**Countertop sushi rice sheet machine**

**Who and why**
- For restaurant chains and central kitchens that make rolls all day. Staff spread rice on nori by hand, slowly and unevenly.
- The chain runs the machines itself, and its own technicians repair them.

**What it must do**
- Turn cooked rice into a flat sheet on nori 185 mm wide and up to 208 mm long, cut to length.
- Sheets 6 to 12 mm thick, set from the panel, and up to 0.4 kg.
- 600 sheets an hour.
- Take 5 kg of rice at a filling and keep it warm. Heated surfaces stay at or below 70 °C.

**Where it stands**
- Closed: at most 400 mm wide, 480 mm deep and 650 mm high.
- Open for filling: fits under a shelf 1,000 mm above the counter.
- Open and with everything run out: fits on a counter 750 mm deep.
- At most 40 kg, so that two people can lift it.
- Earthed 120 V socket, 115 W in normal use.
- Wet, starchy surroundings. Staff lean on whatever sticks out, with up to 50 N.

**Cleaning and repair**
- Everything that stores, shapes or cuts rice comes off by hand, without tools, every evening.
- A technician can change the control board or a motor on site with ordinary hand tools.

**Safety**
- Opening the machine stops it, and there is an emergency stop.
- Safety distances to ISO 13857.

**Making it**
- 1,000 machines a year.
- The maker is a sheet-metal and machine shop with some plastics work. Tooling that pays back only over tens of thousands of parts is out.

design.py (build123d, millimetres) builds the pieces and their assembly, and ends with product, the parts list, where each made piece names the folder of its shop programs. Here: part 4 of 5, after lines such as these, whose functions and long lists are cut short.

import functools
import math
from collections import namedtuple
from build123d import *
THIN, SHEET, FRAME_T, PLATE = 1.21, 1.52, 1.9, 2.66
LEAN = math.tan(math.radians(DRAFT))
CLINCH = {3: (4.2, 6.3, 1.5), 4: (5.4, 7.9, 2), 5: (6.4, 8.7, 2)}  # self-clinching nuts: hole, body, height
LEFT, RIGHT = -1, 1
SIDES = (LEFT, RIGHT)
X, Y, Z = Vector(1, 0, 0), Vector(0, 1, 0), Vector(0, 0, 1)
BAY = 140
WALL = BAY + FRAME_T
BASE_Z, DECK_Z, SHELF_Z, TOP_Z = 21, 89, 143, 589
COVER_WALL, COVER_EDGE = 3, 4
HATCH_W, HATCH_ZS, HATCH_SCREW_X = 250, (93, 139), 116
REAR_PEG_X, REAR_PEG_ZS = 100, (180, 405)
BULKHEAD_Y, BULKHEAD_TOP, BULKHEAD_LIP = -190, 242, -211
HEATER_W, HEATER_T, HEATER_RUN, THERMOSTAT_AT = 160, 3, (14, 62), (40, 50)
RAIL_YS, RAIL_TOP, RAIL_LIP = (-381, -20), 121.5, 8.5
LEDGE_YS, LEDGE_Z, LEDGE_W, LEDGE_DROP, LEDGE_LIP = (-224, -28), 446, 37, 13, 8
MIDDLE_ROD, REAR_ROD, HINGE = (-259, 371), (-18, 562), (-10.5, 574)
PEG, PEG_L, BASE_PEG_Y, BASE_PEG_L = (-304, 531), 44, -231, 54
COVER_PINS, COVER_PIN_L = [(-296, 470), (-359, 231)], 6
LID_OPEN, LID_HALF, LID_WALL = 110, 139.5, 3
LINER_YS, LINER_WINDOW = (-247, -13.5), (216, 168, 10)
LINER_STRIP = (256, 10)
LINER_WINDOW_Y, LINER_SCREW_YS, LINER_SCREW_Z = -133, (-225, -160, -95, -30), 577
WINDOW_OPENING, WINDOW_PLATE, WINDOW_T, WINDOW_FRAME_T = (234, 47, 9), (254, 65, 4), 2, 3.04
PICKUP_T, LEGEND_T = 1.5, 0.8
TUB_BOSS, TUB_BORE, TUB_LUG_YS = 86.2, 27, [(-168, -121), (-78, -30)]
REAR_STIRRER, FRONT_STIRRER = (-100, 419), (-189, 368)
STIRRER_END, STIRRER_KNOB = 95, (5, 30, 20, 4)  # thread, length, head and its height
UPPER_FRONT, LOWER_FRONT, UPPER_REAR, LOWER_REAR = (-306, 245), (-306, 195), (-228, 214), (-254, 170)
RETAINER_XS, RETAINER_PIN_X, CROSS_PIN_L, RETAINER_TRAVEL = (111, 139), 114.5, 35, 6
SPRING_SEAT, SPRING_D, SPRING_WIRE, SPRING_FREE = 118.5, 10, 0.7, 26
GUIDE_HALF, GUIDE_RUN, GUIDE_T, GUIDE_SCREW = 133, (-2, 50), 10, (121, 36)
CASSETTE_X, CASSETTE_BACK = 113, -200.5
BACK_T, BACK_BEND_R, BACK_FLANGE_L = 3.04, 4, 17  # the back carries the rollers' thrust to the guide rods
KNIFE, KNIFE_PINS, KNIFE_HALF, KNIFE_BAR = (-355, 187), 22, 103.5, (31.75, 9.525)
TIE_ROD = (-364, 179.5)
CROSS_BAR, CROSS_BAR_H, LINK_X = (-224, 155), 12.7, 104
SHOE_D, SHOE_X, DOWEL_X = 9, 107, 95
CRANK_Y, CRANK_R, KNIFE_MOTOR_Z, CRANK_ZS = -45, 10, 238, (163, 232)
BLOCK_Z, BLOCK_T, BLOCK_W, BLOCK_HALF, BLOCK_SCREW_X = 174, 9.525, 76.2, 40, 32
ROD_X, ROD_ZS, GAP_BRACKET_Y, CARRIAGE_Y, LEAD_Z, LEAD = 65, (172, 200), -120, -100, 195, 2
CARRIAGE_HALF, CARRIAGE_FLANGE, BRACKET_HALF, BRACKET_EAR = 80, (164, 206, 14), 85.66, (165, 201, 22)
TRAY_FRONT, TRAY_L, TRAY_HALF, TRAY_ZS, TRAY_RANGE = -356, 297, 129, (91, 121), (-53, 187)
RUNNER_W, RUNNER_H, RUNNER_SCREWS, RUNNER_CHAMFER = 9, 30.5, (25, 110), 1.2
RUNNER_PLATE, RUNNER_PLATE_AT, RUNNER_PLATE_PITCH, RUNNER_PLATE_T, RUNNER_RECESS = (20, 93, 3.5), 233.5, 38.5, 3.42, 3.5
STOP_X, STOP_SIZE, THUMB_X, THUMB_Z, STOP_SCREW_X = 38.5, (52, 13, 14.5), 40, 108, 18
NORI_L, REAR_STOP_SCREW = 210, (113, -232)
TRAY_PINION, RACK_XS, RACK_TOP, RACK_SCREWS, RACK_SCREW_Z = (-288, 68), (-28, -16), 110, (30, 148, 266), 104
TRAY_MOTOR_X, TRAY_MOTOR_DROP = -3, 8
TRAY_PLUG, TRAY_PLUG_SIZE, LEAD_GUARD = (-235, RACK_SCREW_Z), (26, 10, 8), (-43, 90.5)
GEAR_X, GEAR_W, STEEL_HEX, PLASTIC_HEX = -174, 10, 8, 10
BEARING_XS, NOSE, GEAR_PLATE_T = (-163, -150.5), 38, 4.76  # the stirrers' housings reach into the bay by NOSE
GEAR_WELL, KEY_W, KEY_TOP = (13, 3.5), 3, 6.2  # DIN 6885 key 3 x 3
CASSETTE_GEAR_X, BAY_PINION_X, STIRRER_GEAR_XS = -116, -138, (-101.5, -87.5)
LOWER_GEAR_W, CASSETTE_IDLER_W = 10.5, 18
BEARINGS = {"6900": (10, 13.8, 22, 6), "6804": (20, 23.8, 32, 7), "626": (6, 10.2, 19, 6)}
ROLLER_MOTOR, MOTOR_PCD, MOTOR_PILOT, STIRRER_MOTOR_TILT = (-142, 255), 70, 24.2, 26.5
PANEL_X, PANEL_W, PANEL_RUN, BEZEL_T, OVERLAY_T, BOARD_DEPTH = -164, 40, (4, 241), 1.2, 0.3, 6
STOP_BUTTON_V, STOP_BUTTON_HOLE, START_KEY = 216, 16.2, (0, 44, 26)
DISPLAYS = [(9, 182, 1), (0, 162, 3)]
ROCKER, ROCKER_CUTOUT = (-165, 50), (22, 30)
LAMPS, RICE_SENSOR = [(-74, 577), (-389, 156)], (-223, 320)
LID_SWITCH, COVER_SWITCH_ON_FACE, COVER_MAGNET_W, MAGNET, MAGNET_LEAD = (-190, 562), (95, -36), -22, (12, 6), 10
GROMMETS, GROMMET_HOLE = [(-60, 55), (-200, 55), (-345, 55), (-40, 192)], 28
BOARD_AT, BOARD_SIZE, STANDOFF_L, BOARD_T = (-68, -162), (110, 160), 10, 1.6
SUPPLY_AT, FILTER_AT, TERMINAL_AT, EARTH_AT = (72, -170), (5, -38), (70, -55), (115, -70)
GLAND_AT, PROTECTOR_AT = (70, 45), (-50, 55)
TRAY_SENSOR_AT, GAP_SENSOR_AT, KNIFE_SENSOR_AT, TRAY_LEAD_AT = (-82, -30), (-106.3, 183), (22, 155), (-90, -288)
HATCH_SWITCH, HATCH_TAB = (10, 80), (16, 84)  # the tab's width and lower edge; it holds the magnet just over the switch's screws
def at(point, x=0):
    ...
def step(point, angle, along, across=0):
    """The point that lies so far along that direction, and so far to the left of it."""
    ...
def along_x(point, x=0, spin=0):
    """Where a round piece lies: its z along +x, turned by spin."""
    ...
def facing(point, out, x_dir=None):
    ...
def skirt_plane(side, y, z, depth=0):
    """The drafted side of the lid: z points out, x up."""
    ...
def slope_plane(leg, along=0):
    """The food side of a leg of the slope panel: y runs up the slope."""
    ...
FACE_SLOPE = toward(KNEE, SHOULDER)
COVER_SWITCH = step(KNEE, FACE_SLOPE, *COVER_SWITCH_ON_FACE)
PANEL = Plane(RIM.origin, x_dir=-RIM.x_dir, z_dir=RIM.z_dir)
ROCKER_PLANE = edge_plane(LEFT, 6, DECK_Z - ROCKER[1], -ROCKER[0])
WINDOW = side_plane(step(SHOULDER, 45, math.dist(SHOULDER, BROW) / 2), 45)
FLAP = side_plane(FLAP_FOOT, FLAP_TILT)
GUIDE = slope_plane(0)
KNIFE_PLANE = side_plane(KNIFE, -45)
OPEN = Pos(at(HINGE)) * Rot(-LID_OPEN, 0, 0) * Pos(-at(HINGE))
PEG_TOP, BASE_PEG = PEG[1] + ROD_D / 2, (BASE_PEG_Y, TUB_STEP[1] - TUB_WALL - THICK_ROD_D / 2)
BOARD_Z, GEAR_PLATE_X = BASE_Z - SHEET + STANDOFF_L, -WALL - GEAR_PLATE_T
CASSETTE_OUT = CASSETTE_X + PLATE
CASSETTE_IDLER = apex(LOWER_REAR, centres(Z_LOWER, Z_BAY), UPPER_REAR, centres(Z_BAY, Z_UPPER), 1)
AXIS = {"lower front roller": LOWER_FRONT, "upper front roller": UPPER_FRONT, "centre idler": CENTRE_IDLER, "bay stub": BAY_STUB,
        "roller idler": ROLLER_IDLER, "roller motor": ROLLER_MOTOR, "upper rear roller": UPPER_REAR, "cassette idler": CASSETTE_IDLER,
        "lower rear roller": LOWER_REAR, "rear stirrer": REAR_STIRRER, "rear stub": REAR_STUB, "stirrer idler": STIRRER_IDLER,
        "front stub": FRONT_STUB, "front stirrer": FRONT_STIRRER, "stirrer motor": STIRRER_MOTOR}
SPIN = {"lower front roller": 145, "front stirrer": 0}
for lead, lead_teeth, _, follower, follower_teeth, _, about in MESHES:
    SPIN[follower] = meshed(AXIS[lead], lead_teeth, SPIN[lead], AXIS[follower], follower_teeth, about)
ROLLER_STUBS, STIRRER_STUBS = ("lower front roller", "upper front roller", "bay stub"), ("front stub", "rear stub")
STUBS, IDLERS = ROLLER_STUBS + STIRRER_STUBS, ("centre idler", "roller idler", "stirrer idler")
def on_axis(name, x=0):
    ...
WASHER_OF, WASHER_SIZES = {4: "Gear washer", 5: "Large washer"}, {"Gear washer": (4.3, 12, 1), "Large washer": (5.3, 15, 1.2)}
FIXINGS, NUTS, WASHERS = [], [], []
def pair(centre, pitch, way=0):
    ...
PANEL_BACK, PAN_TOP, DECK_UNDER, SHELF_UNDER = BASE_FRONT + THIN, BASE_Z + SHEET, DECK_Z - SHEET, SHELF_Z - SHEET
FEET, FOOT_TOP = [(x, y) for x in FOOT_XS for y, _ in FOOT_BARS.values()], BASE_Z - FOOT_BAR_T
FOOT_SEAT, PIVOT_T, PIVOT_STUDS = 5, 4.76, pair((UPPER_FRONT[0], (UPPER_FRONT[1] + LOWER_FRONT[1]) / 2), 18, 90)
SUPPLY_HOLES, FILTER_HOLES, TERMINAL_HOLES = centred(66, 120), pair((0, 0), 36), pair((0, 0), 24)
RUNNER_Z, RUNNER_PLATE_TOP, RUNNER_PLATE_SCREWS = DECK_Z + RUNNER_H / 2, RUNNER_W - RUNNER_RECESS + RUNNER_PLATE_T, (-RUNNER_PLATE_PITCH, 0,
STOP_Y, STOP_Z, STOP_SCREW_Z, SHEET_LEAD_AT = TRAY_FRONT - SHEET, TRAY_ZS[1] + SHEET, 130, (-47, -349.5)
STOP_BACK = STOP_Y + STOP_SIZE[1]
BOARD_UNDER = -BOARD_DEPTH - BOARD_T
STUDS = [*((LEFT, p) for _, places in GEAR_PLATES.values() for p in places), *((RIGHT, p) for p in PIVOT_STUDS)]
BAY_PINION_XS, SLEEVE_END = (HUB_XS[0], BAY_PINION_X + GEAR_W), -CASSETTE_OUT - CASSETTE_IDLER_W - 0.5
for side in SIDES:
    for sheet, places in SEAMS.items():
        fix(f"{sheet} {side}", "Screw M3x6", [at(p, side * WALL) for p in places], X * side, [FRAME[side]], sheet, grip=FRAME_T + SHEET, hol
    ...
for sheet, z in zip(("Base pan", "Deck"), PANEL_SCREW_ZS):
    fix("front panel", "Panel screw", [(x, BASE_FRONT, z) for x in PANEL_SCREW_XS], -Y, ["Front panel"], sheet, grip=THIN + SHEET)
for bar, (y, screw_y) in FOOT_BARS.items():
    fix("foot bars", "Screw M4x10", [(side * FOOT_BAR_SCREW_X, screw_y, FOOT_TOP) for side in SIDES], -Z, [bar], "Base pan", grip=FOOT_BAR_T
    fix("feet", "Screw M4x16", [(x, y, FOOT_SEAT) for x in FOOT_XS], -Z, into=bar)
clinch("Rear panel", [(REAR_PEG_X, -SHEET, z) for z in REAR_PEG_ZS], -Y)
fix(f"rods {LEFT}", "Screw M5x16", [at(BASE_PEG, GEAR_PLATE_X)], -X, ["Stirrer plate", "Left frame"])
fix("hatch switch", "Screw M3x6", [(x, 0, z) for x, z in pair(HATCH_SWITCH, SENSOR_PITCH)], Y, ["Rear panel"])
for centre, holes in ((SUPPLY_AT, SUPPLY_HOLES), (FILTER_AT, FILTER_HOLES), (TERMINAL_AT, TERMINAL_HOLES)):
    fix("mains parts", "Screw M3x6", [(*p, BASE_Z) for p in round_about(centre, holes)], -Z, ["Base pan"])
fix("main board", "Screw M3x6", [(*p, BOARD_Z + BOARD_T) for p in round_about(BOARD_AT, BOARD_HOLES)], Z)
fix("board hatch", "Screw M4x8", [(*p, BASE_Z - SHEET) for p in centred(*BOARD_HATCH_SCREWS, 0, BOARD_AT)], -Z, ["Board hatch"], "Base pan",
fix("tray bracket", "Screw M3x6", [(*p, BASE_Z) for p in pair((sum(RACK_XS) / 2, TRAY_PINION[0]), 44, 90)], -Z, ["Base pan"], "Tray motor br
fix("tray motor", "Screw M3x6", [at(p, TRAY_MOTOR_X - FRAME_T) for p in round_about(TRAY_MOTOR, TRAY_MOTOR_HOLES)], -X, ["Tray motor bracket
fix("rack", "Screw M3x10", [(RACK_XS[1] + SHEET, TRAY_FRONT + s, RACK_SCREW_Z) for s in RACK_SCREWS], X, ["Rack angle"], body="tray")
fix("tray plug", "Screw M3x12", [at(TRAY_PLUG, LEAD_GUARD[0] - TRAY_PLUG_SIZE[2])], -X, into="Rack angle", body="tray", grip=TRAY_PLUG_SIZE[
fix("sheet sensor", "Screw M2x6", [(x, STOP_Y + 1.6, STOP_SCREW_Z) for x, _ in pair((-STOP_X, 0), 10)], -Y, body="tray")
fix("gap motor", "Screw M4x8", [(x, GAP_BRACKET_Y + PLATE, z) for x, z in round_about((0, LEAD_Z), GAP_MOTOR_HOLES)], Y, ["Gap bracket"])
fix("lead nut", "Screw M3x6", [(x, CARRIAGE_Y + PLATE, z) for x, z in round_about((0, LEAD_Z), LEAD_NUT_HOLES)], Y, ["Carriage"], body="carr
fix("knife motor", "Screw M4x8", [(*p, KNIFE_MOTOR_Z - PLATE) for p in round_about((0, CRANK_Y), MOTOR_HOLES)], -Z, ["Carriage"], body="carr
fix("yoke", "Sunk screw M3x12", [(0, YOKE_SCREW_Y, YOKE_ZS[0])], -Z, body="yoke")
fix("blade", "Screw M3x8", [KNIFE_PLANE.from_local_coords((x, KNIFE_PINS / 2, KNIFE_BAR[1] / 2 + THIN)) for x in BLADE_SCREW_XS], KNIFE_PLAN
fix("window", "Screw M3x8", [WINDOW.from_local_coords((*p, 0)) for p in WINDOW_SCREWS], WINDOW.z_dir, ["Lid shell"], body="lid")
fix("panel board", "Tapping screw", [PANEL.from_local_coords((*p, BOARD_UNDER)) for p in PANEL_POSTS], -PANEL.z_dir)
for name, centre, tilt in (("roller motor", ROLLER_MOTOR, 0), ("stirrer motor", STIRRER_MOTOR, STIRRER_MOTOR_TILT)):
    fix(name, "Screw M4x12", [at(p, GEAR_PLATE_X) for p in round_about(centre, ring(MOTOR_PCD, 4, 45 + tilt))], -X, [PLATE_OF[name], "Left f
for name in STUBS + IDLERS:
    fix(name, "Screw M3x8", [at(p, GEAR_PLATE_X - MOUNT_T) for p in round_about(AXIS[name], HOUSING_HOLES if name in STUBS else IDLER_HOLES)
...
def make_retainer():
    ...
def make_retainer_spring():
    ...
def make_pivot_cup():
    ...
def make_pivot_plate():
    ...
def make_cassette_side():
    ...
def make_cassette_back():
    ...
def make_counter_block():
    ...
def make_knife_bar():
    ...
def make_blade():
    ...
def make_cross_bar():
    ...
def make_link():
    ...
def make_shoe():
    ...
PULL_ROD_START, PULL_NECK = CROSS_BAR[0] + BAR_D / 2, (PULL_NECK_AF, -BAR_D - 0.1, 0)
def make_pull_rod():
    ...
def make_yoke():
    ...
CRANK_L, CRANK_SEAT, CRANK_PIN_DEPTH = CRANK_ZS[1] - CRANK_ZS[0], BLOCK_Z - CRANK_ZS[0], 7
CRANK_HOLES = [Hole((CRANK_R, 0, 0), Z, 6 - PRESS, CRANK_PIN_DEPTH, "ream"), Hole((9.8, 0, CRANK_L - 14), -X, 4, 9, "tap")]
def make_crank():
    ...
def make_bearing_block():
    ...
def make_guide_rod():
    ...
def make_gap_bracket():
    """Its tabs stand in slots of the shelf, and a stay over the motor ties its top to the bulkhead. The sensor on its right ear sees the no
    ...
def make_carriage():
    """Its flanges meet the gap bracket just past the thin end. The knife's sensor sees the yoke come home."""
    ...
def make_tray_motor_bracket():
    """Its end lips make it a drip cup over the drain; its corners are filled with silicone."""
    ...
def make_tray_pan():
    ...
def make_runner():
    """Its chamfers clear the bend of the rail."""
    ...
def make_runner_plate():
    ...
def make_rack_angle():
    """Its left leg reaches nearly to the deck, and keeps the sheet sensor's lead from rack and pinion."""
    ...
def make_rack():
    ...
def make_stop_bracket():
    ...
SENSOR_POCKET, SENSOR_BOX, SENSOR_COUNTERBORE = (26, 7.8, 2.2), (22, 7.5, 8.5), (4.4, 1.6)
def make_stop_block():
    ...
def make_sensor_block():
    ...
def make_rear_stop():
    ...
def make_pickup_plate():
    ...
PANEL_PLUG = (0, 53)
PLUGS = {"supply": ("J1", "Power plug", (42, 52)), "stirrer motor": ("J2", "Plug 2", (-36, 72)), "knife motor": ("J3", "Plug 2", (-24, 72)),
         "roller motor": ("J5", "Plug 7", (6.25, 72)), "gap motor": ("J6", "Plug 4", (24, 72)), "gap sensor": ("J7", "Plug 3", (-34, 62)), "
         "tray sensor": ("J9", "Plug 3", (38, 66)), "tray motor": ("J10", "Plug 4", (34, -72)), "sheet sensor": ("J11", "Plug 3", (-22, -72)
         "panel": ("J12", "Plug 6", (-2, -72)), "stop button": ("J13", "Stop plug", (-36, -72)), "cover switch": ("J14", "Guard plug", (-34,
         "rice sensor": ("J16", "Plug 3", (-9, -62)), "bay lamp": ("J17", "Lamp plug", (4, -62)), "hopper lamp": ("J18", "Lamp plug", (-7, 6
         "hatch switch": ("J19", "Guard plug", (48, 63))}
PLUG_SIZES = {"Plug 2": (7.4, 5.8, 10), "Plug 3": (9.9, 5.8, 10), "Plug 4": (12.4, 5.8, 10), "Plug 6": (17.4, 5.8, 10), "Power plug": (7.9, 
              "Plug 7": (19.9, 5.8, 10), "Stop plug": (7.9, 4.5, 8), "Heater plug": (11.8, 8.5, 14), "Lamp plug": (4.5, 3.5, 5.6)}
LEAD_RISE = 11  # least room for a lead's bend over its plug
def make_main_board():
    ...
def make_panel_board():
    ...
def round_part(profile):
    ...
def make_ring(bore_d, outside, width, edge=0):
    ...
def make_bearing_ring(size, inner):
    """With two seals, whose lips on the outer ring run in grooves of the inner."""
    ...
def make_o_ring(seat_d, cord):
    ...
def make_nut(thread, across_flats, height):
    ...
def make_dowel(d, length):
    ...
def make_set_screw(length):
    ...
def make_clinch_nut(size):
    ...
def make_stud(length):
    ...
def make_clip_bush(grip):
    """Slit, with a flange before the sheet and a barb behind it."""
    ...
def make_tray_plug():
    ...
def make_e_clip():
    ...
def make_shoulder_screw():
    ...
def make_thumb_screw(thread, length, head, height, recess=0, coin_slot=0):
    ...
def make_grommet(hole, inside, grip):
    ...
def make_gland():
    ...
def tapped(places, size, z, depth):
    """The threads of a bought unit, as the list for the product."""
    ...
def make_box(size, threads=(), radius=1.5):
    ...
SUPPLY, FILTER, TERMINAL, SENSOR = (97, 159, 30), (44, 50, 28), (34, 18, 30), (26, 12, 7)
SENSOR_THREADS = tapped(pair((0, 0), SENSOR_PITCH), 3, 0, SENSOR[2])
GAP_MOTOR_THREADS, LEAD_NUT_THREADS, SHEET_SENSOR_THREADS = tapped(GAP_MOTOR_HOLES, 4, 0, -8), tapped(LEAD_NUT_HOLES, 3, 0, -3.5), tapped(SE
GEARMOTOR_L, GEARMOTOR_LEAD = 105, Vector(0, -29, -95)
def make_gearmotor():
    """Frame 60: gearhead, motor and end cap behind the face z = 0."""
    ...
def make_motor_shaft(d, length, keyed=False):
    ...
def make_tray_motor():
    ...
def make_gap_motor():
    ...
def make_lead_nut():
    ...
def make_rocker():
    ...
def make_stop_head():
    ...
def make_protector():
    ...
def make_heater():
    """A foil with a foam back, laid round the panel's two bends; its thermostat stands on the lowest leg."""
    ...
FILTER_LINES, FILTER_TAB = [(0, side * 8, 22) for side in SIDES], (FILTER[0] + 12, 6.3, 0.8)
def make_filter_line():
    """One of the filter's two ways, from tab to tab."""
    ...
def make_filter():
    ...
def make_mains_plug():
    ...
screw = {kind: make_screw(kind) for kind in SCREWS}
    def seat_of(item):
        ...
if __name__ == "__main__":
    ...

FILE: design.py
    def screws_of(kind):
        return [seat_of(f) * screw[kind] for f in FIXINGS if f.screw == kind]

    def washers_of(kind):
        washer = make_ring(*WASHER_SIZES[kind])
        return [seat_of(w) * washer for w in WASHERS if w.kind == kind]

    def clinch_nuts(size):
        nut = make_clinch_nut(size)
        return [seat_of(n) * nut for n in NUTS if n.size == size]

    def set_screw_in(gear_name, radius):
        return facing((radius, 0, set_screw_hole(gear_name).at[2]), X)

    def on_wall(point, way=0):
        return facing(at(point, -WALL), -X, at(step((0, 0), way, 1)))

    def from_right(name, x):
        return facing(at(AXIS[name], x), -X, at(step((0, 0), SPIN[name], 1)))

    def wall_motor(name, tilt):
        return facing(at(AXIS[name], -BAY), -X, at(step((0, 0), tilt, 1)))

    def shaft_ends(x, y):
        return [facing((side * x, y, 0), X * side) for side in SIDES]

    def plug_place(name):
        return Pos(BOARD_AT[0] + PLUGS[name][2][0], BOARD_AT[1] + PLUGS[name][2][1], BOARD_Z + BOARD_T)

    def plugs_of(kind):
        plug = make_box(PLUG_SIZES[kind], radius=0.3)
        return [plug_place(name) * plug for name, (_, its_kind, _) in PLUGS.items() if its_kind == kind]

    panel, knife, cross_bar = Location(PANEL), Location(KNIFE_PLANE), Pos(at(CROSS_BAR))
    window = OPEN * Location(WINDOW)
    stop_button = panel * Pos(0, STOP_BUTTON_V, 0)
    roller_motor, stirrer_motor = wall_motor("roller motor", 270), wall_motor("stirrer motor", STIRRER_MOTOR_TILT + 180)
    knife_motor = facing((0, CRANK_Y, KNIFE_MOTOR_Z), -Z, -Y)
    tray_motor = facing(at(TRAY_PINION, TRAY_MOTOR_X), -X, -Y)
    tray_pinion = along_x(TRAY_PINION, RACK_XS[0] + 0.25, 90)
    crank = facing((0, CRANK_Y, CRANK_ZS[0]), Z, -Y)
    crank_roller = Pos(0, CRANK_Y - CRANK_R, CROSS_BAR[1] - BEARINGS["626"][3] / 2)
    stop_blocks = [facing((side * STOP_X, STOP_BACK, STOP_SCREW_Z), -Y, X) for side in SIDES]
    thermostat = facing(slope_plane(1).from_local_coords((*THERMOSTAT_AT, -SHEET)), -slope_plane(1).z_dir, X)
    front_cover = facing((-135, 235, 0), -Z, Y)
    pin_rows = [knife * end for y in (0, KNIFE_PINS) for end in shaft_ends(0, y)] + [cross_bar * end for end in shaft_ends(0, 0)]
    bearing_seats = [on_axis(name, x) for name in STUBS for x in (BEARING_XS[0], BEARING_XS[1] + NOSES[name])]
    front_rollers = ("upper front roller", "lower front roller")
    sensors = [on_wall(RICE_SENSOR, 180), facing((*TRAY_SENSOR_AT, DECK_UNDER), -Z, X), facing(at(GAP_SENSOR_AT, BRACKET_HALF), X, Z),
               facing((KNIFE_SENSOR_AT[0], CARRIAGE_Y, KNIFE_SENSOR_AT[1]), -Y, X)]
    switches = [on_wall(LID_SWITCH, 180), on_wall(COVER_SWITCH, FACE_SLOPE + 180), facing((HATCH_SWITCH[0], -SHEET, HATCH_SWITCH[1]), -Y, -X)]
    lid_magnet = skirt_plane(LEFT, LID_SWITCH[0] - MAGNET_LEAD, LINER_SCREW_Z, LID_WALL + SHEET)
    cover_magnet = facing((COVER_WALL + (83 + COVER_MAGNET_W) * LEAN - LID_HALF, COVER_SWITCH_ON_FACE[0] - MAGNET_LEAD, COVER_MAGNET_W), X - Z * LEAN)
    hatch_magnet = facing((HATCH_SWITCH[0] + MAGNET_LEAD, THIN, HATCH_TAB[1] + MAGNET[0] / 2 + 0.5), Y)
    mains_plug = Pos(-60, 62, 0) * Rot(0, 0, 90)

    short_housing, spacer, roller_stub, hub, axle = make_housing(), make_spacer(), make_roller_stub(), make_roller_hub(), make_roller_axle()
    long_housing, long_spacer, stirrer_stub, hinge_plate = make_long_housing(), make_long_spacer(), make_stirrer_stub(), make_hinge_plate()
    inner_ring, outer_ring, seal = make_bearing_ring("6900", True), make_bearing_ring("6900", False), make_ring(12, BEARING_D, SEAL_W, 0.3)
    gear_32, gear_20, motor_pinion, idler, idler_pin = make_stub_gear_32(), make_stub_gear_20(), make_motor_pinion(), make_idler(), make_idler_pin()
    gearmotor, keyed_shaft, set_screw, key_screw, e_clip = make_gearmotor(), make_motor_shaft(10, 32, keyed=True), make_set_screw(6), make_set_screw(4), make_e_clip()
    stirrer_gear, drive_gear, stirrer_cap, stirrer_core = make_stirrer_gear(), make_stirrer_drive_gear(), make_stirrer_cap(), make_stirrer_core()
    retainer, spring, cross_pin, shoe, knife_dowel = make_retainer(), make_retainer_spring(), make_dowel(3, CROSS_PIN_L), make_shoe(), make_dowel(6, 20)
    rail, top_rod, peg, cover_pin, guide_rod = make_rail(), make_top_rod(), make_hopper_peg(), make_cover_pin(), make_guide_rod()
    cassette_side, link, runner, shoulder_screw, pivot_cup = make_cassette_side(), make_link(), make_runner(), make_shoulder_screw(), make_pivot_cup()
    bulkhead_bush, bush, idler_bush, stud = make_clip_bush(SHEET), make_clip_bush(PLATE), make_ring(*IDLER_BUSH, GEAR_W, 0.3), make_stud(12)
    stirrer_bush = round_part([(12.02, -6), (TUB_BORE / 2 + 0.02, -6, 0.5), (TUB_BORE / 2 + 0.02, 0), (16, 0), (16, 1), (12.02, 1, 0.3)])
    foot = round_part([(6, 0), (17, 0, 1.5), (20, FOOT_TOP), (2.2, FOOT_TOP), (2.2, FOOT_SEAT), (6, FOOT_SEAT)])
    lamp, lamp_nut = round_part([(0, -FRAME_T - 0.6), (4.75, -FRAME_T - 0.6, 0.4), (4.75, -FRAME_T), (4, -FRAME_T), (4, 14, 0.5), (0, 14)]), make_nut(8, 13, 4)
    standoff, hinge_spacer, grip_ring = make_ring(3, CLINCH[3][0], STANDOFF_L), make_ring(8.2, 11, 4.4), make_o_ring(GRIP_GROOVE[0], GRIP_RING[1])
    grommet, sensor, magnet = make_grommet(GROMMET_HOLE, 22, FRAME_T), make_box(SENSOR, SENSOR_THREADS), make_ring(0, *MAGNET)
    knob, low_knob, guide_screw, nut = make_thumb_screw(4, 8, 17, 11, recess=8), make_thumb_screw(4, 6, 12, 7, coin_slot=1.6), make_thumb_screw(4, 16, 12, 7), make_nut(4, 7, 3.2)
    stirrer_knob, roller_bush, runner_plate = make_thumb_screw(*STIRRER_KNOB), make_roller_bush(), make_runner_plate()

    assembly = Compound(children=[
        Location() * make_base_pan(),  # Base pan-1
        Location() * make_left_frame(),  # Left frame-1
        Location() * make_right_frame(),  # Right frame-1
        Location() * make_roller_plate(),  # Roller plate-1
        Location() * make_stirrer_plate(),  # Stirrer plate-1
        *[facing(at(p, side * BAY), X * side) * stud for side, p in STUDS],  # Stud
        *[facing(at(p, GEAR_PLATE_X if side == LEFT else WALL + PIVOT_T), X * side) * nut for side, p in STUDS],  # Stud nut
        Location() * make_deck(),  # Deck-1
        Location() * make_shelf(),  # Shelf-1
        Location() * make_bulkhead(),  # Bulkhead-1
        Location() * make_slope_panel(),  # Slope panel-1
        Location() * make_rear_panel(),  # Rear panel-1
        facing((0, 0, sum(HATCH_ZS) / 2), Y, X) * make_hatch(),  # Hatch-1
        Location() * make_front_panel(),  # Front panel-1
        *[facing((side * BAY, sum(RAIL_YS) / 2, RAIL_TOP), Z, -X * side) * rail for side in SIDES],  # Rail
        Pos(-BAY, sum(LEDGE_YS) / 2, LEDGE_Z) * make_left_ledge(),  # Left ledge-1
        facing((BAY, sum(LEDGE_YS) / 2, LEDGE_Z), Z, -X) * make_ledge(),  # Ledge-1
        along_x(MIDDLE_ROD, -BAY) * make_middle_rod(),  # Middle rod-1
        *[along_x(p, -BAY) * top_rod for p in (REAR_ROD, HINGE)],  # Top rod
        *[facing(at(PEG, side * BAY), -X * side, Z) * peg for side in SIDES],  # Hopper peg
        facing(at(BASE_PEG, -BAY), X, Z) * make_base_peg(),  # Base peg-1
        *[facing(at(p, side * BAY), -X * side) * cover_pin for side in SIDES for p in COVER_PINS],  # Cover pin
        *[facing(at(p, side * WALL), X * side) * nut for side in SIDES for p in COVER_PINS],  # Nut
        Location() * make_front_foot_bar(),  # Front foot bar-1
        Location() * make_rear_foot_bar(),  # Rear foot bar-1
        *[Pos(*p, 0) * foot for p in FEET],  # Foot
        Location() * make_left_cover(),  # Left cover-1
        Location() * make_right_cover(),  # Right cover-1
        front_cover * make_front_cover(),  # Front cover-1
        Pos(40, 235, COVER_WALL) * Rot(0, 0, 90) * make_pickup_plate(),  # Pick-up plate-1
        OPEN * make_lid_shell(),  # Lid shell-1
        OPEN * make_lid_liner(),  # Lid liner-1
        OPEN * Pos(0, LINER_YS[1] - LINER_STRIP[1] / 2, TOP_Z - LID_WALL - SHEET - THIN) * make_liner_strip(),  # Liner strip-1
        *[OPEN * Location(hinge_plane(side)) * hinge_plate for side in SIDES],  # Hinge plate
        window * Pos(0, 0, -LID_WALL - WINDOW_T) * make_window(),  # Window-1
        window * Pos(0, 0, -LID_WALL - WINDOW_T - WINDOW_FRAME_T) * make_window_frame(),  # Window frame-1
        *[facing(at(HINGE, side * BAY), -X * side) * hinge_spacer for side in SIDES],  # Hinge spacer
        *[place * magnet for place in (OPEN * facing(lid_magnet.origin, -lid_magnet.z_dir), front_cover * cover_magnet, hatch_magnet)],  # Magnet
        Location() * make_hopper(),  # Hopper-1
        Location() * make_hopper_base(),  # Hopper base-1
        *[facing(at(p, side * TUB_BOSS), X * side) * stirrer_bush for p in (FRONT_STIRRER, REAR_STIRRER) for side in SIDES],  # Stirrer bush
        Location() * make_comb(),  # Comb-1
        on_axis("front stirrer") * make_front_stirrer(),  # Front stirrer-1
        on_axis("rear stirrer") * make_rear_stirrer(),  # Rear stirrer-1
        *[on_axis(name) * stirrer_core for name in ("front stirrer", "rear stirrer")],  # Stirrer core
        *[on_axis(name) * stirrer_cap for name in ("front stirrer", "rear stirrer")],  # Stirrer cap
        *[on_axis(name, STIRRER_GEAR_XS[0]) * stirrer_gear for name in ("front stirrer", "rear stirrer")],  # Stirrer gear
        *[facing(at(p, x), X * side) * stirrer_knob for p in (FRONT_STIRRER, REAR_STIRRER) for side, x in zip(SIDES, (STIRRER_GEAR_XS[0], STIRRER_END))],  # Stirrer knob
        *[from_right(name, STIRRER_GEAR_XS[1]) * drive_gear for name in STIRRER_STUBS],  # Stirrer drive gear
        Location(GUIDE) * Pos(0, 0, GUIDE_T) * make_guide_plate(),  # Guide plate-1
        *[Location(GUIDE) * Pos(side * GUIDE_SCREW[0], GUIDE_SCREW[1], GUIDE_T) * guide_screw for side in SIDES],  # Guide screw
        Location() * make_left_cheek(),  # Left cheek-1
        Location() * make_right_cheek(),  # Right cheek-1
        Location(FLAP) * make_flap(),  # Flap-1
        on_axis("upper front roller") * make_upper_front_roller(),  # Upper front roller-1
        on_axis("lower front roller") * make_lower_front_roller(),  # Lower front roller-1
        *[on_axis(name) * axle for name in front_rollers],  # Roller axle
        *[on_axis(name) * hub for name in front_rollers],  # Roller hub
        on_axis("upper rear roller") * make_upper_rear_roller(),  # Upper rear roller-1
        on_axis("lower rear roller") * make_lower_rear_roller(),  # Lower rear roller-1
        on_axis("upper rear roller") * make_upper_roller_shaft(),  # Upper roller shaft-1
        on_axis("lower rear roller") * make_lower_roller_shaft(),  # Lower roller shaft-1
        *[facing(at(p), X * side) * roller_bush for side in SIDES for p in (UPPER_REAR, LOWER_REAR)],  # Roller bush
        on_axis("upper front roller") * retainer,  # Upper retainer-1
        on_axis("lower front roller") * retainer,  # Lower retainer-1
        *[on_axis(name, SPRING_SEAT) * spring for name in front_rollers],  # Retainer spring
        *[on_axis(name, RETAINER_PIN_X) * facing((-CROSS_PIN_L / 2, 0, 0), X) * cross_pin for name in front_rollers],  # Cross pin
        Location() * make_pivot_plate(),  # Pivot plate-1
        *[along_x(AXIS[name], BAY) * pivot_cup for name in front_rollers],  # Pivot cup
        *[along_x(AXIS[name], GEAR_X) * short_housing for name in ROLLER_STUBS],  # Housing
        *[along_x(AXIS[name], GEAR_X) * long_housing for name in STIRRER_STUBS],  # Long housing
        *[seat * outer_ring for seat in bearing_seats],  # Bearing outer ring
        *[seat * inner_ring for seat in bearing_seats],  # Bearing inner ring
        *[on_axis(name, GEAR_X) * spacer for name in ROLLER_STUBS],  # Spacer
        *[on_axis(name, GEAR_X) * long_spacer for name in STIRRER_STUBS],  # Long spacer
        *[on_axis(name, NOSES[name] - BAY - SEAL_W - 0.4) * seal for name in STUBS],  # Seal
        *[on_axis(name, GEAR_X) * roller_stub for name in ROLLER_STUBS[:2]],  # Roller stub
        *[on_axis(name, GEAR_X + sum(GRIP_GROOVE[1:]) / 2) * grip_ring for name in ROLLER_STUBS[:2]],  # Grip ring
        on_axis("bay stub", GEAR_X) * make_bay_stub(),  # Bay stub-1
        *[on_axis(name, GEAR_X) * stirrer_stub for name in STIRRER_STUBS],  # Stirrer stub
        *[on_axis(name, GEAR_X) * gear_20 for name in ("lower front roller", "front stub")],  # Stub gear 20
        *[on_axis(name, GEAR_X) * gear_32 for name in ("upper front roller", "rear stub")],  # Stub gear 32
        on_axis("bay stub", GEAR_X) * make_stub_gear_18(),  # Stub gear 18-1
        *washers_of("Gear washer"),  # Gear washer
        *washers_of("Large washer"),  # Large washer
        from_right("bay stub", BAY_PINION_XS[1]) * make_bay_pinion(),  # Bay pinion-1
        *[along_x(AXIS[name], GEAR_X) * idler_pin for name in IDLERS],  # Idler pin
        on_axis("centre idler", GEAR_X) * make_centre_idler(),  # Centre idler-1
        *[on_axis(name, GEAR_X) * idler for name in IDLERS[1:]],  # Idler
        *[on_axis(name, GEAR_X) * idler_bush for name in IDLERS],  # Idler bush
        *[along_x(AXIS[name], GEAR_X + CLIP_GROOVE[1] + 0.05) * e_clip for name in IDLERS],  # E-clip
        roller_motor * gearmotor,  # Roller motor-1
        wall_motor("roller motor", SPIN["roller motor"]) * keyed_shaft,  # Roller motor shaft-1
        stirrer_motor * gearmotor,  # Stirrer motor-1
        wall_motor("stirrer motor", SPIN["stirrer motor"]) * keyed_shaft,  # Stirrer motor shaft-1
        *[on_axis(name, GEAR_X) * motor_pinion for name in ("roller motor", "stirrer motor")],  # Motor pinion
        *[on_axis(name, GEAR_X) * set_screw_in("Motor pinion", KEY_TOP + 4) * key_screw for name in ("roller motor", "stirrer motor")],  # Key screw
        crank * facing((10.5, 0, CRANK_HOLES[1].at[2]), X) * set_screw,  # Set screw-1
        tray_pinion * set_screw_in("Tray pinion", 9.5) * set_screw,  # Set screw-2

        *[Pos(x, 0, 0) * cassette_side for x in (-CASSETTE_OUT, CASSETTE_X)],  # Cassette side
        Location() * make_cassette_back(),  # Cassette back-1
        Location() * make_counter_block(),  # Counter block-1
        along_x(TIE_ROD, -CASSETTE_X) * make_tie_rod(),  # Tie rod-1
        on_axis("upper rear roller", BAY_PINION_X) * make_upper_roller_gear(),  # Upper roller gear-1
        on_axis("lower rear roller", CASSETTE_GEAR_X - LOWER_GEAR_W) * make_lower_roller_gear(),  # Lower roller gear-1
        on_axis("cassette idler", SLEEVE_END + 0.25) * make_cassette_idler(),  # Cassette idler-1
        along_x(CASSETTE_IDLER, SLEEVE_END) * make_idler_sleeve(),  # Idler sleeve-1
        *[facing((REAR_PEG_X, 0, z), Y) * shoulder_screw for z in REAR_PEG_ZS],  # Shoulder screw
        knife * make_knife_bar(),  # Knife bar-1
        knife * Pos(0, 0, KNIFE_BAR[1] / 2) * make_blade(),  # Blade-1
        cross_bar * make_cross_bar(),  # Cross bar-1
        *[row * Pos(0, 0, DOWEL_X) * knife_dowel for row in pin_rows],  # Knife pin
        *[row * shoe for row in pin_rows],  # Shoe
        *[Pos(x, 0, 0) * link for x in (-LINK_X - PLATE, LINK_X)],  # Link
        facing((0, PULL_ROD_START, CROSS_BAR[1]), Y, X) * make_pull_rod(),  # Pull rod-1
        Location() * make_yoke(),  # Yoke-1
        crank * make_crank(),  # Crank-1
        crank * Pos(CRANK_R, 0, CRANK_PIN_DEPTH - 20) * make_dowel(6, 20),  # Crank pin-1
        crank_roller * make_bearing_ring("626", False),  # Crank roller outer ring-1
        crank_roller * make_bearing_ring("626", True),  # Crank roller inner ring-1
        Pos(0, CRANK_Y, BLOCK_Z) * make_bearing_block(),  # Bearing block-1
        Pos(0, CRANK_Y, BLOCK_Z) * make_bearing_ring("6804", False),  # Crank bearing outer ring-1
        Pos(0, CRANK_Y, BLOCK_Z) * make_bearing_ring("6804", True),  # Crank bearing inner ring-1
        knife_motor * gearmotor,  # Knife motor-1
        knife_motor * make_motor_shaft(10, 32),  # Knife motor shaft-1
        Location() * make_carriage(),  # Carriage-1
        *[facing((x, CASSETTE_BACK + BACK_T, z), Y) * guide_rod for x, z in GUIDE_RODS],  # Guide rod
        *[facing((x, BULKHEAD_Y, z), -Y, X if x > 0 else -X) * bulkhead_bush for x, z in BULKHEAD_BUSHES],  # Bulkhead bush
        *[facing((side * ROD_X, GAP_BRACKET_Y + PLATE, ROD_ZS[1]), Y, X * side) * bush for side in SIDES],  # Bush
        facing((0, CARRIAGE_Y, CROSS_BAR[1]), -Y, -X) * bush,  # Bush-3
        Location() * make_gap_bracket(),  # Gap bracket-1
        facing((0, GAP_BRACKET_Y, LEAD_Z), Y, X) * make_gap_motor(),  # Gap motor-1
        facing((0, GAP_BRACKET_Y - 19.9, LEAD_Z), Y, X) * make_dowel(8, 62),  # Lead screw-1
        facing((0, CARRIAGE_Y, LEAD_Z), Y, X) * make_lead_nut(),  # Lead nut-1
        Location() * make_tray_pan(),  # Tray pan-1
        *[facing((side * TRAY_HALF, TRAY_FRONT, RUNNER_Z), Z * side, X * side) * runner for side in SIDES],  # Runner
        *[facing((side * (TRAY_HALF + RUNNER_W - RUNNER_RECESS), TRAY_FRONT + RUNNER_PLATE_AT, RUNNER_Z), X * side, Z) * runner_plate for side in SIDES],  # Runner plate
        Location() * make_rack_angle(),  # Rack angle-1
        Location() * make_rack(),  # Rack-1
        facing(at(TRAY_PLUG, LEAD_GUARD[0]), -X, Y) * make_tray_plug(),  # Tray plug-1
        Location() * make_stop_bracket(),  # Stop bracket-1
        stop_blocks[0] * make_sensor_block(),  # Sensor block-1
        stop_blocks[1] * make_stop_block(),  # Stop block-1
        stop_blocks[0] * make_box(SENSOR_BOX, SHEET_SENSOR_THREADS),  # Sheet sensor-1
        *[facing((side * THUMB_X, STOP_Y, THUMB_Z), -Y) * knob for side in SIDES],  # Knob
        Location() * make_rear_stop(),  # Rear stop-1
        *[Pos(side * REAR_STOP_SCREW[0], REAR_STOP_SCREW[1], TRAY_ZS[1] + THIN) * low_knob for side in SIDES],  # Thumb screw
        *[facing((side * HATCH_SCREW_X, THIN, sum(HATCH_ZS) / 2), Y) * low_knob for side in SIDES],  # Thumb screw
        Location() * make_tray_motor_bracket(),  # Tray motor bracket-1
        tray_motor * make_tray_motor(),  # Tray motor-1
        facing(at(TRAY_PINION, TRAY_MOTOR_X), -X, Z) * make_motor_shaft(8, 26),  # Tray motor shaft-1
        tray_pinion * make_tray_pinion(),  # Tray pinion-1
        panel * make_bezel(),  # Bezel-1
        panel * make_keymat(),  # Keymat-1
        panel * Pos(0, 0, BEZEL_T) * make_overlay(),  # Overlay-1
        panel * Pos(0, 0, BOARD_UNDER) * make_panel_board(),  # Panel board-1
        panel * Pos(*DISPLAYS[0][:2], -BOARD_DEPTH) * make_box((*display_size(1), 6.5), radius=0.2),  # Program display-1
        panel * Pos(*DISPLAYS[1][:2], -BOARD_DEPTH) * make_box((*display_size(3), 6.5), radius=0.2),  # Value display-1
        stop_button * Pos(0, 0, BEZEL_T + OVERLAY_T) * make_legend_plate(),  # Legend plate-1
        stop_button * Pos(0, 0, BEZEL_T + OVERLAY_T + LEGEND_T) * round_part([(0, -34), (7.7, -34, 0.5), (7.7, -14), (8, -14), (8, 0), (11.5, 0), (11.5, 4.5, 1), (6, 4.5), (6, -4.5), (0, -4.5)]),  # Stop button-1
        stop_button * Pos(0, 0, BEZEL_T + OVERLAY_T + LEGEND_T) * make_stop_head(),  # Stop button head-1
        stop_button * Pos(0, 0, -COVER_WALL - 4) * make_nut(16, 19, 4),  # Stop button nut-1
        facing(ROCKER_PLANE.origin, ROCKER_PLANE.z_dir, Z) * make_rocker(),  # Rocker-1
        Pos(*BOARD_AT, BOARD_Z) * make_main_board(),  # Main board-1
        Location() * make_board_hatch(),  # Board hatch-1
        *[Pos(*p, BASE_Z - SHEET) * standoff for p in STANDOFFS],  # Standoff
        *plugs_of("Power plug"),  # Power plug
        *plugs_of("Plug 2"),  # Plug 2
        *plugs_of("Guard plug"),  # Guard plug
        *plugs_of("Stop plug"),  # Stop plug
        *plugs_of("Heater plug"),  # Heater plug
        *plugs_of("Lamp plug"),  # Lamp plug
        *plugs_of("Plug 3"),  # Plug 3
        *plugs_of("Plug 4"),  # Plug 4
        *plugs_of("Plug 7"),  # Plug 7
        *plugs_of("Plug 6"),  # Plug 6
        panel * facing((*PANEL_PLUG, BOARD_UNDER), -Z, X) * make_box(PLUG_SIZES["Plug 6"], radius=0.3),  # Plug 6-2
        Pos(*SUPPLY_AT, PAN_TOP) * make_box(SUPPLY, tapped(SUPPLY_HOLES, 3, 0, 6)),  # Supply-1
        Pos(*FILTER_AT, PAN_TOP) * make_filter(),  # Filter-1
        *[Pos(*FILTER_AT, PAN_TOP) * Pos(line) * make_filter_line() for line in FILTER_LINES],  # Filter line
        Pos(*TERMINAL_AT, PAN_TOP) * make_box(TERMINAL, tapped(TERMINAL_HOLES, 3, 0, 6)),  # Terminal block-1
        Pos(*EARTH_AT, BASE_Z) * make_stud(10),  # Earth stud-1
        Pos(*EARTH_AT, PAN_TOP) * make_ring(4.3, 9, 1.6),  # Earth lug-1
        Pos(*EARTH_AT, PAN_TOP + 1.6) * make_ring(4.3, 8, 0.5),  # Toothed washer-1
        Pos(*EARTH_AT, PAN_TOP + 2.1) * nut,  # Earth nut-1
        facing((GLAND_AT[0], 0, GLAND_AT[1]), Y) * make_gland(),  # Gland-1
        facing((GLAND_AT[0], -SHEET, GLAND_AT[1]), -Y) * make_nut(16, 22, 5),  # Gland nut-1
        facing((PROTECTOR_AT[0], -SHEET, PROTECTOR_AT[1]), Y, X) * make_protector(),  # Protector-1
        facing((PROTECTOR_AT[0], 0, PROTECTOR_AT[1]), Y) * make_nut(10, 14, 3),  # Protector nut-1
        mains_plug * make_mains_plug(),  # Mains plug-1
        Location() * make_heater(),  # Heater-1
        *[place * sensor for place in sensors],  # Photo sensor
        *[place * sensor for place in switches],  # Reed switch
        *[on_wall(p) * lamp for p in LAMPS],  # Lamp
        *[on_wall(p) * lamp_nut for p in LAMPS],  # Lamp nut
        *[along_x(p, -WALL) * grommet for p in GROMMETS],  # Grommet
        Pos(*TRAY_LEAD_AT, DECK_UNDER) * make_grommet(8, 4, SHEET),  # Deck grommet-1
        Pos(*SHEET_LEAD_AT, TRAY_ZS[1] - SHEET) * round_part([(1.35, -1), (3.5, -1, 0.4), (3.5, 0), (2.03, 0), (2.03, 2 * SHEET, 0.2), (1.35, 2 * SHEET)]),  # Tray grommet-1
        *clinch_nuts(3),  # Clinch nut M3
        *clinch_nuts(4),  # Clinch nut M4
        *clinch_nuts(5),  # Clinch nut M5
        *screws_of("Screw M2x6"),  # Screw M2x6
        *screws_of("Screw M3x6"),  # Screw M3x6
        *screws_of("Screw M3x8"),  # Screw M3x8
        *screws_of("Screw M3x10"),  # Screw M3x10
        *screws_of("Screw M3x12"),  # Screw M3x12
        *screws_of("Screw M4x8"),  # Screw M4x8
        *screws_of("Screw M4x10"),  # Screw M4x10
        *screws_of("Screw M4x12"),  # Screw M4x12
        *screws_of("Screw M4x16"),  # Screw M4x16
        *screws_of("Screw M5x16"),  # Screw M5x16
        *screws_of("Screw M5x25"),  # Screw M5x25
        *screws_of("Cover screw"),  # Cover screw
        *screws_of("Panel screw"),  # Panel screw
        *screws_of("Sunk screw M3x6"),  # Sunk screw M3x6
        *screws_of("Sunk screw M3x8"),  # Sunk screw M3x8
        *screws_of("Sunk screw M3x12"),  # Sunk screw M3x12
        *screws_of("Tapping screw"),  # Tapping screw
    ])

    # Rails: mains 120 V, 1 A, by cord, terminal block, 3 A protector, filter and two-pole rocker to the supply; earth to its own stud and the supply.
    # 24 V, 6.5 A from the supply to J1. 24 V for the motors, 5 A at their rated loads, through relays K1 and K2 in series, whose coils are fed through the stop button (J13),
    # the cover switch (J14), the lid switch (J15) and the hatch switch (J19). K1 closes first and charges the rail through 22 ohm, then K2 bridges that; U1 reads chain and rail, and so finds a stuck contact.
    # The chain also puts the bridges to sleep and disables the stepper drivers. 5 V, 0.3 A from regulator U2 for controller, panel and sensors.
    # Stirrer motor, 1.9 A, limited to 2.7, one way only: bridge U3, J2. Knife motor, 1 A, limited to 1.9: bridge U4, J3; U1 reads its current, and draws the blade back if it meets more than rice.
    # Roller motor, 2.4 A, limited to 2.9, and its encoder: bridge U5, J5. The heater is off while the rollers run, and these stand while the knife cuts.
    # Gap stepper, 1 A: driver A1, J6. Tray stepper, 1 A: driver A2, J10. Heater, 1.7 A: Q2, J4. Lamps, 24 V: Q3, J17 and J18. No axis has a brake.
    # Sensors, to inputs of U1: gap J7, knife J8, tray J9, sheet J11, rice J16. Panel keys, digits and mode lamps: J12.
    # Mains leads end in fully insulated receptacles, which cover the tabs of filter, protector and rocker; these are not drawn
    # Leads are tied to the walls on adhesive mounts, with slack to lower the main board; ties and slack aren't drawn, and a plug with its socket is one block
    def lead(d, corners, finish="black rubber", bodies=()):
        """A cable along these corners, with bends of over three diameters; bodies names (first corner, body) where it is not on the frame."""
        corners, body, through = [Vector(c) for c in corners], "frame", []
        for k, corner in enumerate(corners):
            body = dict(bodies).get(k, body)
            ways = [(b - a).normalized() for a, b in zip(corners[max(k - 1, 0):], corners[max(k, 1):k + 2])]
            back = 3.2 * d * math.tan(math.radians(ways[0].get_angle(ways[-1]) / 2))
            through += [[body, list(corner + way * back * sign), list(way)] for way, sign in zip(ways, (-1, 1))]
        return {"d": d, "finish": finish, "through": through}

    def rise(name, z):
        top = plug_place(name).position + Z * PLUG_SIZES[PLUGS[name][1]][2]
        return [top, (top.X, top.Y, max(z, top.Z + LEAD_RISE))]

    def out_of_base(name, grommet_at, lane, x):
        y, z = grommet_at[0] + lane[0], grommet_at[1] + lane[1]
        return [*rise(name, z), (-126, y, z), (x, y, z)]

    def to_rear_bay(name, lane):
        """Up the left column and back in over the shelf; gives the corners and the place in the upper grommet."""
        x, y, z = -160 + lane[1], GROMMETS[3][0] + lane[0], GROMMETS[3][1] - lane[1]
        return [*out_of_base(name, GROMMETS[0], lane, x), (x, y, z)], y, z

    def to_front(name, lane, x, y, z):
        return [*out_of_base(name, GROMMETS[1], lane, x), (x, GROMMETS[1][0] + lane[0], z), (x, y, z)]

    def point_on(place, point):
        return (place * Pos(point)).position

    def ending(place, point, way, length):
        return [point_on(place, Vector(point) + way * length), point_on(place, point)]

    def filter_tab(line, side):
        return Vector(*FILTER_AT, PAN_TOP) + Vector(FILTER_LINES[line]) + X * side * FILTER_TAB[0] / 2

    sensor_end = (SENSOR[0] / 2, 0, SENSOR[2] / 2)
    plug_front, plug_rear = (at(p, LEAD_GUARD[0] - TRAY_PLUG_SIZE[2] / 2) for p in pair(TRAY_PLUG, TRAY_PLUG_SIZE[0]))
    cables = []
    run, y, z = to_rear_bay("stirrer motor", (-2, -2))
    cables.append(lead(3.5, [*run, (-100, y, z), (-60, y, 225), *ending(stirrer_motor, GEARMOTOR_LEAD, -Y, 24)]))
    run, y, z = to_rear_bay("roller motor", (-6, -2))
    cables.append(lead(3.5, [*run, (-110, y, z), (-60, -80, 222), *ending(roller_motor, GEARMOTOR_LEAD, -Y, 28)]))
    run, y, z = to_rear_bay("gap motor", (-6, 2))
    cables.append(lead(3.5, [*run, (-112, y, z), (-112, -160, 212), (-28.2, -160, 212)]))
    run, y, z = to_rear_bay("knife motor", (6, -2))
    cables.append(lead(3.5, [*run, (-100, y, z), (-50, -14, 205), (60, -14, 205), (85, -45, 270), *ending(knife_motor, GEARMOTOR_LEAD, -Y, 30)], bodies=[(9, "carriage")]))
    run, y, z = to_rear_bay("heater", (2, -2))
    cables.append(lead(3, [*run, (-100, y, z), (-50, -19, 200), (100, -19, 200), (100, -100, 260), *ending(thermostat, (0, 0, 8), Z, 30)]))
    run, y, z = to_rear_bay("gap sensor", (2, 2))
    cables.append(lead(2.5, [*run, (-100, y, z), (-50, -14, 196), (96, -14, 196), (96, -70, 214), *ending(sensors[2], sensor_end, X, 18)]))
    run, y, z = to_rear_bay("knife sensor", (6, 2))
    cables.append(lead(2.5, [*run, (-100, y, z), (-50, -10, 192), (70, -10, 186), (104, -50, 160), *ending(sensors[3], sensor_end, X, 61)], bodies=[(9, "carriage")]))
    cables += [
        lead(2.5, [*out_of_base("hopper lamp", GROMMETS[0], (2, 6), -168), (-168, -22, 150), (-166, -22, 540), *ending(on_wall(LAMPS[0]), (0, 0, 14), Z, 10)]),
        lead(2.5, [*to_front("bay lamp", (-6, -2), -172, -372, 110), *ending(on_wall(LAMPS[1]), (0, 0, 14), Z, 16)]),
        lead(4, [*to_front("panel", (0, 0), PANEL_X, -354, 120), *ending(panel, (*PANEL_PLUG, BOARD_UNDER - 10), -Z, 21)], "grey rubber"),
        lead(3, [*to_front("stop button", (6, -2), -172, -342, 120), (-172, -342, 290), *ending(stop_button, (0, 0, -32), -Z, 22)]),
        lead(2.5, [*to_front("cover switch", (-4, 4), -157, -341, 120), (-157, -341, 215), *ending(switches[1], sensor_end, X, 16)]),
        lead(2.5, [*to_front("lid switch", (0, 6), -157, -346, 114), (-160, -346, 296), (-152, -262, 385), *ending(switches[0], sensor_end, X, 40)]),
        lead(2.5, [*to_front("rice sensor", (4, 4), -152.5, -336, 120), (-152.5, -336, 285), *ending(sensors[0], sensor_end, X, 35)]),
        lead(3.5, [*rise("tray motor", 64), (55, -235, 64), (55, TRAY_PINION[0] + 21, 64)]),
        lead(2.5, [*rise("tray sensor", 80), *ending(sensors[1], sensor_end, X, 25)]),
        lead(2.5, [*rise("hatch switch", 80), *ending(switches[2], sensor_end, X, 17)]),
        # A loop of drag-chain lead rolls on the deck, left of the rack angle
        lead(2.5, [*rise("sheet sensor", 62), (*TRAY_LEAD_AT, 62), (*TRAY_LEAD_AT, 100), (TRAY_LEAD_AT[0], -258, 91), (TRAY_LEAD_AT[0], -138, 91), (plug_rear.X, -138, 91),
                   (plug_rear.X, -192, 92), plug_rear + Y * 10, plug_rear], bodies=[(7, "tray")]),
        lead(2.5, [plug_front, (*SHEET_LEAD_AT, plug_front.Z), (*SHEET_LEAD_AT, STOP_SCREW_Z - SENSOR_BOX[1] / 2)], bodies=[(0, "tray")]),
        lead(4, [*rise("supply", 70), (32, -98, 70), (32, -98, PAN_TOP + SUPPLY[2])], "red rubber"),
        lead(8, [point_on(mains_plug, (0, 0, 10)), (-25, 62, 10), (20, 62, 45), (GLAND_AT[0], 62, GLAND_AT[1]), (GLAND_AT[0], TERMINAL_AT[1] + TERMINAL[1] / 2, GLAND_AT[1])]),
        lead(2.4, [(61, -55, PAN_TOP + TERMINAL[2]), (61, -55, 66), (-50, -55, 62), (-50, -32, 62)], "brown rubber"),
        lead(2.4, [(-50, -32, 48), (-50, -46, 48), filter_tab(0, LEFT)], "brown rubber"),
        lead(2.4, [(76, -50, PAN_TOP + TERMINAL[2]), (76, -50, 74), (-33, filter_tab(1, LEFT).Y, 74), filter_tab(1, LEFT) - X * 10, filter_tab(1, LEFT)], "blue rubber"),
        *(lead(2.4, [filter_tab(k, RIGHT), filter_tab(k, RIGHT) + X * (11 + lane), (44 + lane, -74 - lane, 36), (14 + lane, -74 - lane, 32), (14 + lane, -342 - lane, 32),
                     (-100, -342 - lane, 49), (ROCKER[0] + lane, -342 - lane, 49), (ROCKER[0] + lane, -360.6, 49)], finish)
          for k, (lane, finish) in enumerate(((-2, "brown rubber"), (2, "blue rubber")))),
        lead(5, [(ROCKER[0], -360.6, 58), (ROCKER[0], -342, 58), (90, -342, 58), (90, -290, 42), (90, SUPPLY_AT[1] - SUPPLY[1] / 2, 42)], "white rubber"),
        lead(2.4, [(TERMINAL_AT[0] + TERMINAL[0] / 2, -55, 32), (98, -55, 32), (104, -62, 24.2), (EARTH_AT[0] - 3.6, EARTH_AT[1] + 2.7, 24.2)], "green rubber"),
        lead(2.4, [(EARTH_AT[0], EARTH_AT[1] - 4.5, 24.2), (EARTH_AT[0], -80, 25), (EARTH_AT[0], SUPPLY_AT[1] + SUPPLY[1] / 2, 30)], "green rubber")]

    def made(name, material, finish, folder=None, **more):
        return {name: {"folder": folder or name.lower().replace(" ", "_").replace("-", ""), "material": material, "finish": finish, **more}}

    def bought(name, what, finish="stainless steel", **more):
        return {name: {"bought": what, "finish": finish, **more}}

    SHEET_STEEL, BAR_STEEL, ACETAL, ALUMINIUM = "stainless steel 304", "stainless steel 303", "acetal (POM)", "aluminium 6061-T6"
    CHARCOAL, WHITE, GREEN, BLACK = "#3a383b plastic", "#f1efe8 plastic", "#4a9f58 plastic", "#1c1c1e plastic"
    pieces = {}
    for name in ("Left frame", "Right frame", "Base pan", "Deck", "Shelf", "Bulkhead", "Slope panel", "Rear panel", "Hatch", "Rail", "Ledge", "Lid liner", "Hinge plate", "Window frame", "Pivot plate",
                 "Cassette side", "Cassette back", "Link", "Carriage", "Gap bracket", "Tray motor bracket", "Rear stop", "Board hatch", "Left ledge", "Liner strip", "Runner plate", "Front foot bar", "Rear foot bar"):
        pieces |= made(name, SHEET_STEEL, "stainless steel")
    for name in ("Middle rod", "Top rod", "Hopper peg", "Tie rod", "Roller stub", "Bay stub", "Stirrer stub", "Spacer", "Long spacer", "Idler pin", "Idler sleeve", "Stirrer core",
                 "Bay pinion", "Stirrer drive gear", "Tray pinion", "Upper roller shaft", "Lower roller shaft", "Lower roller gear", "Pivot cup", "Guide rod", "Pull rod", "Cross bar", "Base peg"):
        pieces |= made(name, BAR_STEEL, "stainless steel")
    for name in ("Stub gear 32", "Stub gear 20", "Stub gear 18", "Motor pinion", "Centre idler", "Idler"):
        pieces |= made(name, "steel C45", "blackened steel")
    for name in ("Upper front roller", "Lower front roller", "Upper rear roller", "Lower rear roller", "Roller axle", "Roller hub", "Roller bush", "Stirrer cap", "Yoke", "Rack", "Stop block", "Sensor block"):
        pieces |= made(name, ACETAL, WHITE)
    for name in ("Left cover", "Right cover", "Front cover"):
        pieces |= made(name, "ABS V0", CHARCOAL)
    for name in ("Comb", "Front stirrer", "Rear stirrer", "Guide plate", "Left cheek", "Right cheek", "Flap"):
        pieces |= made(name, "PP", GREEN)
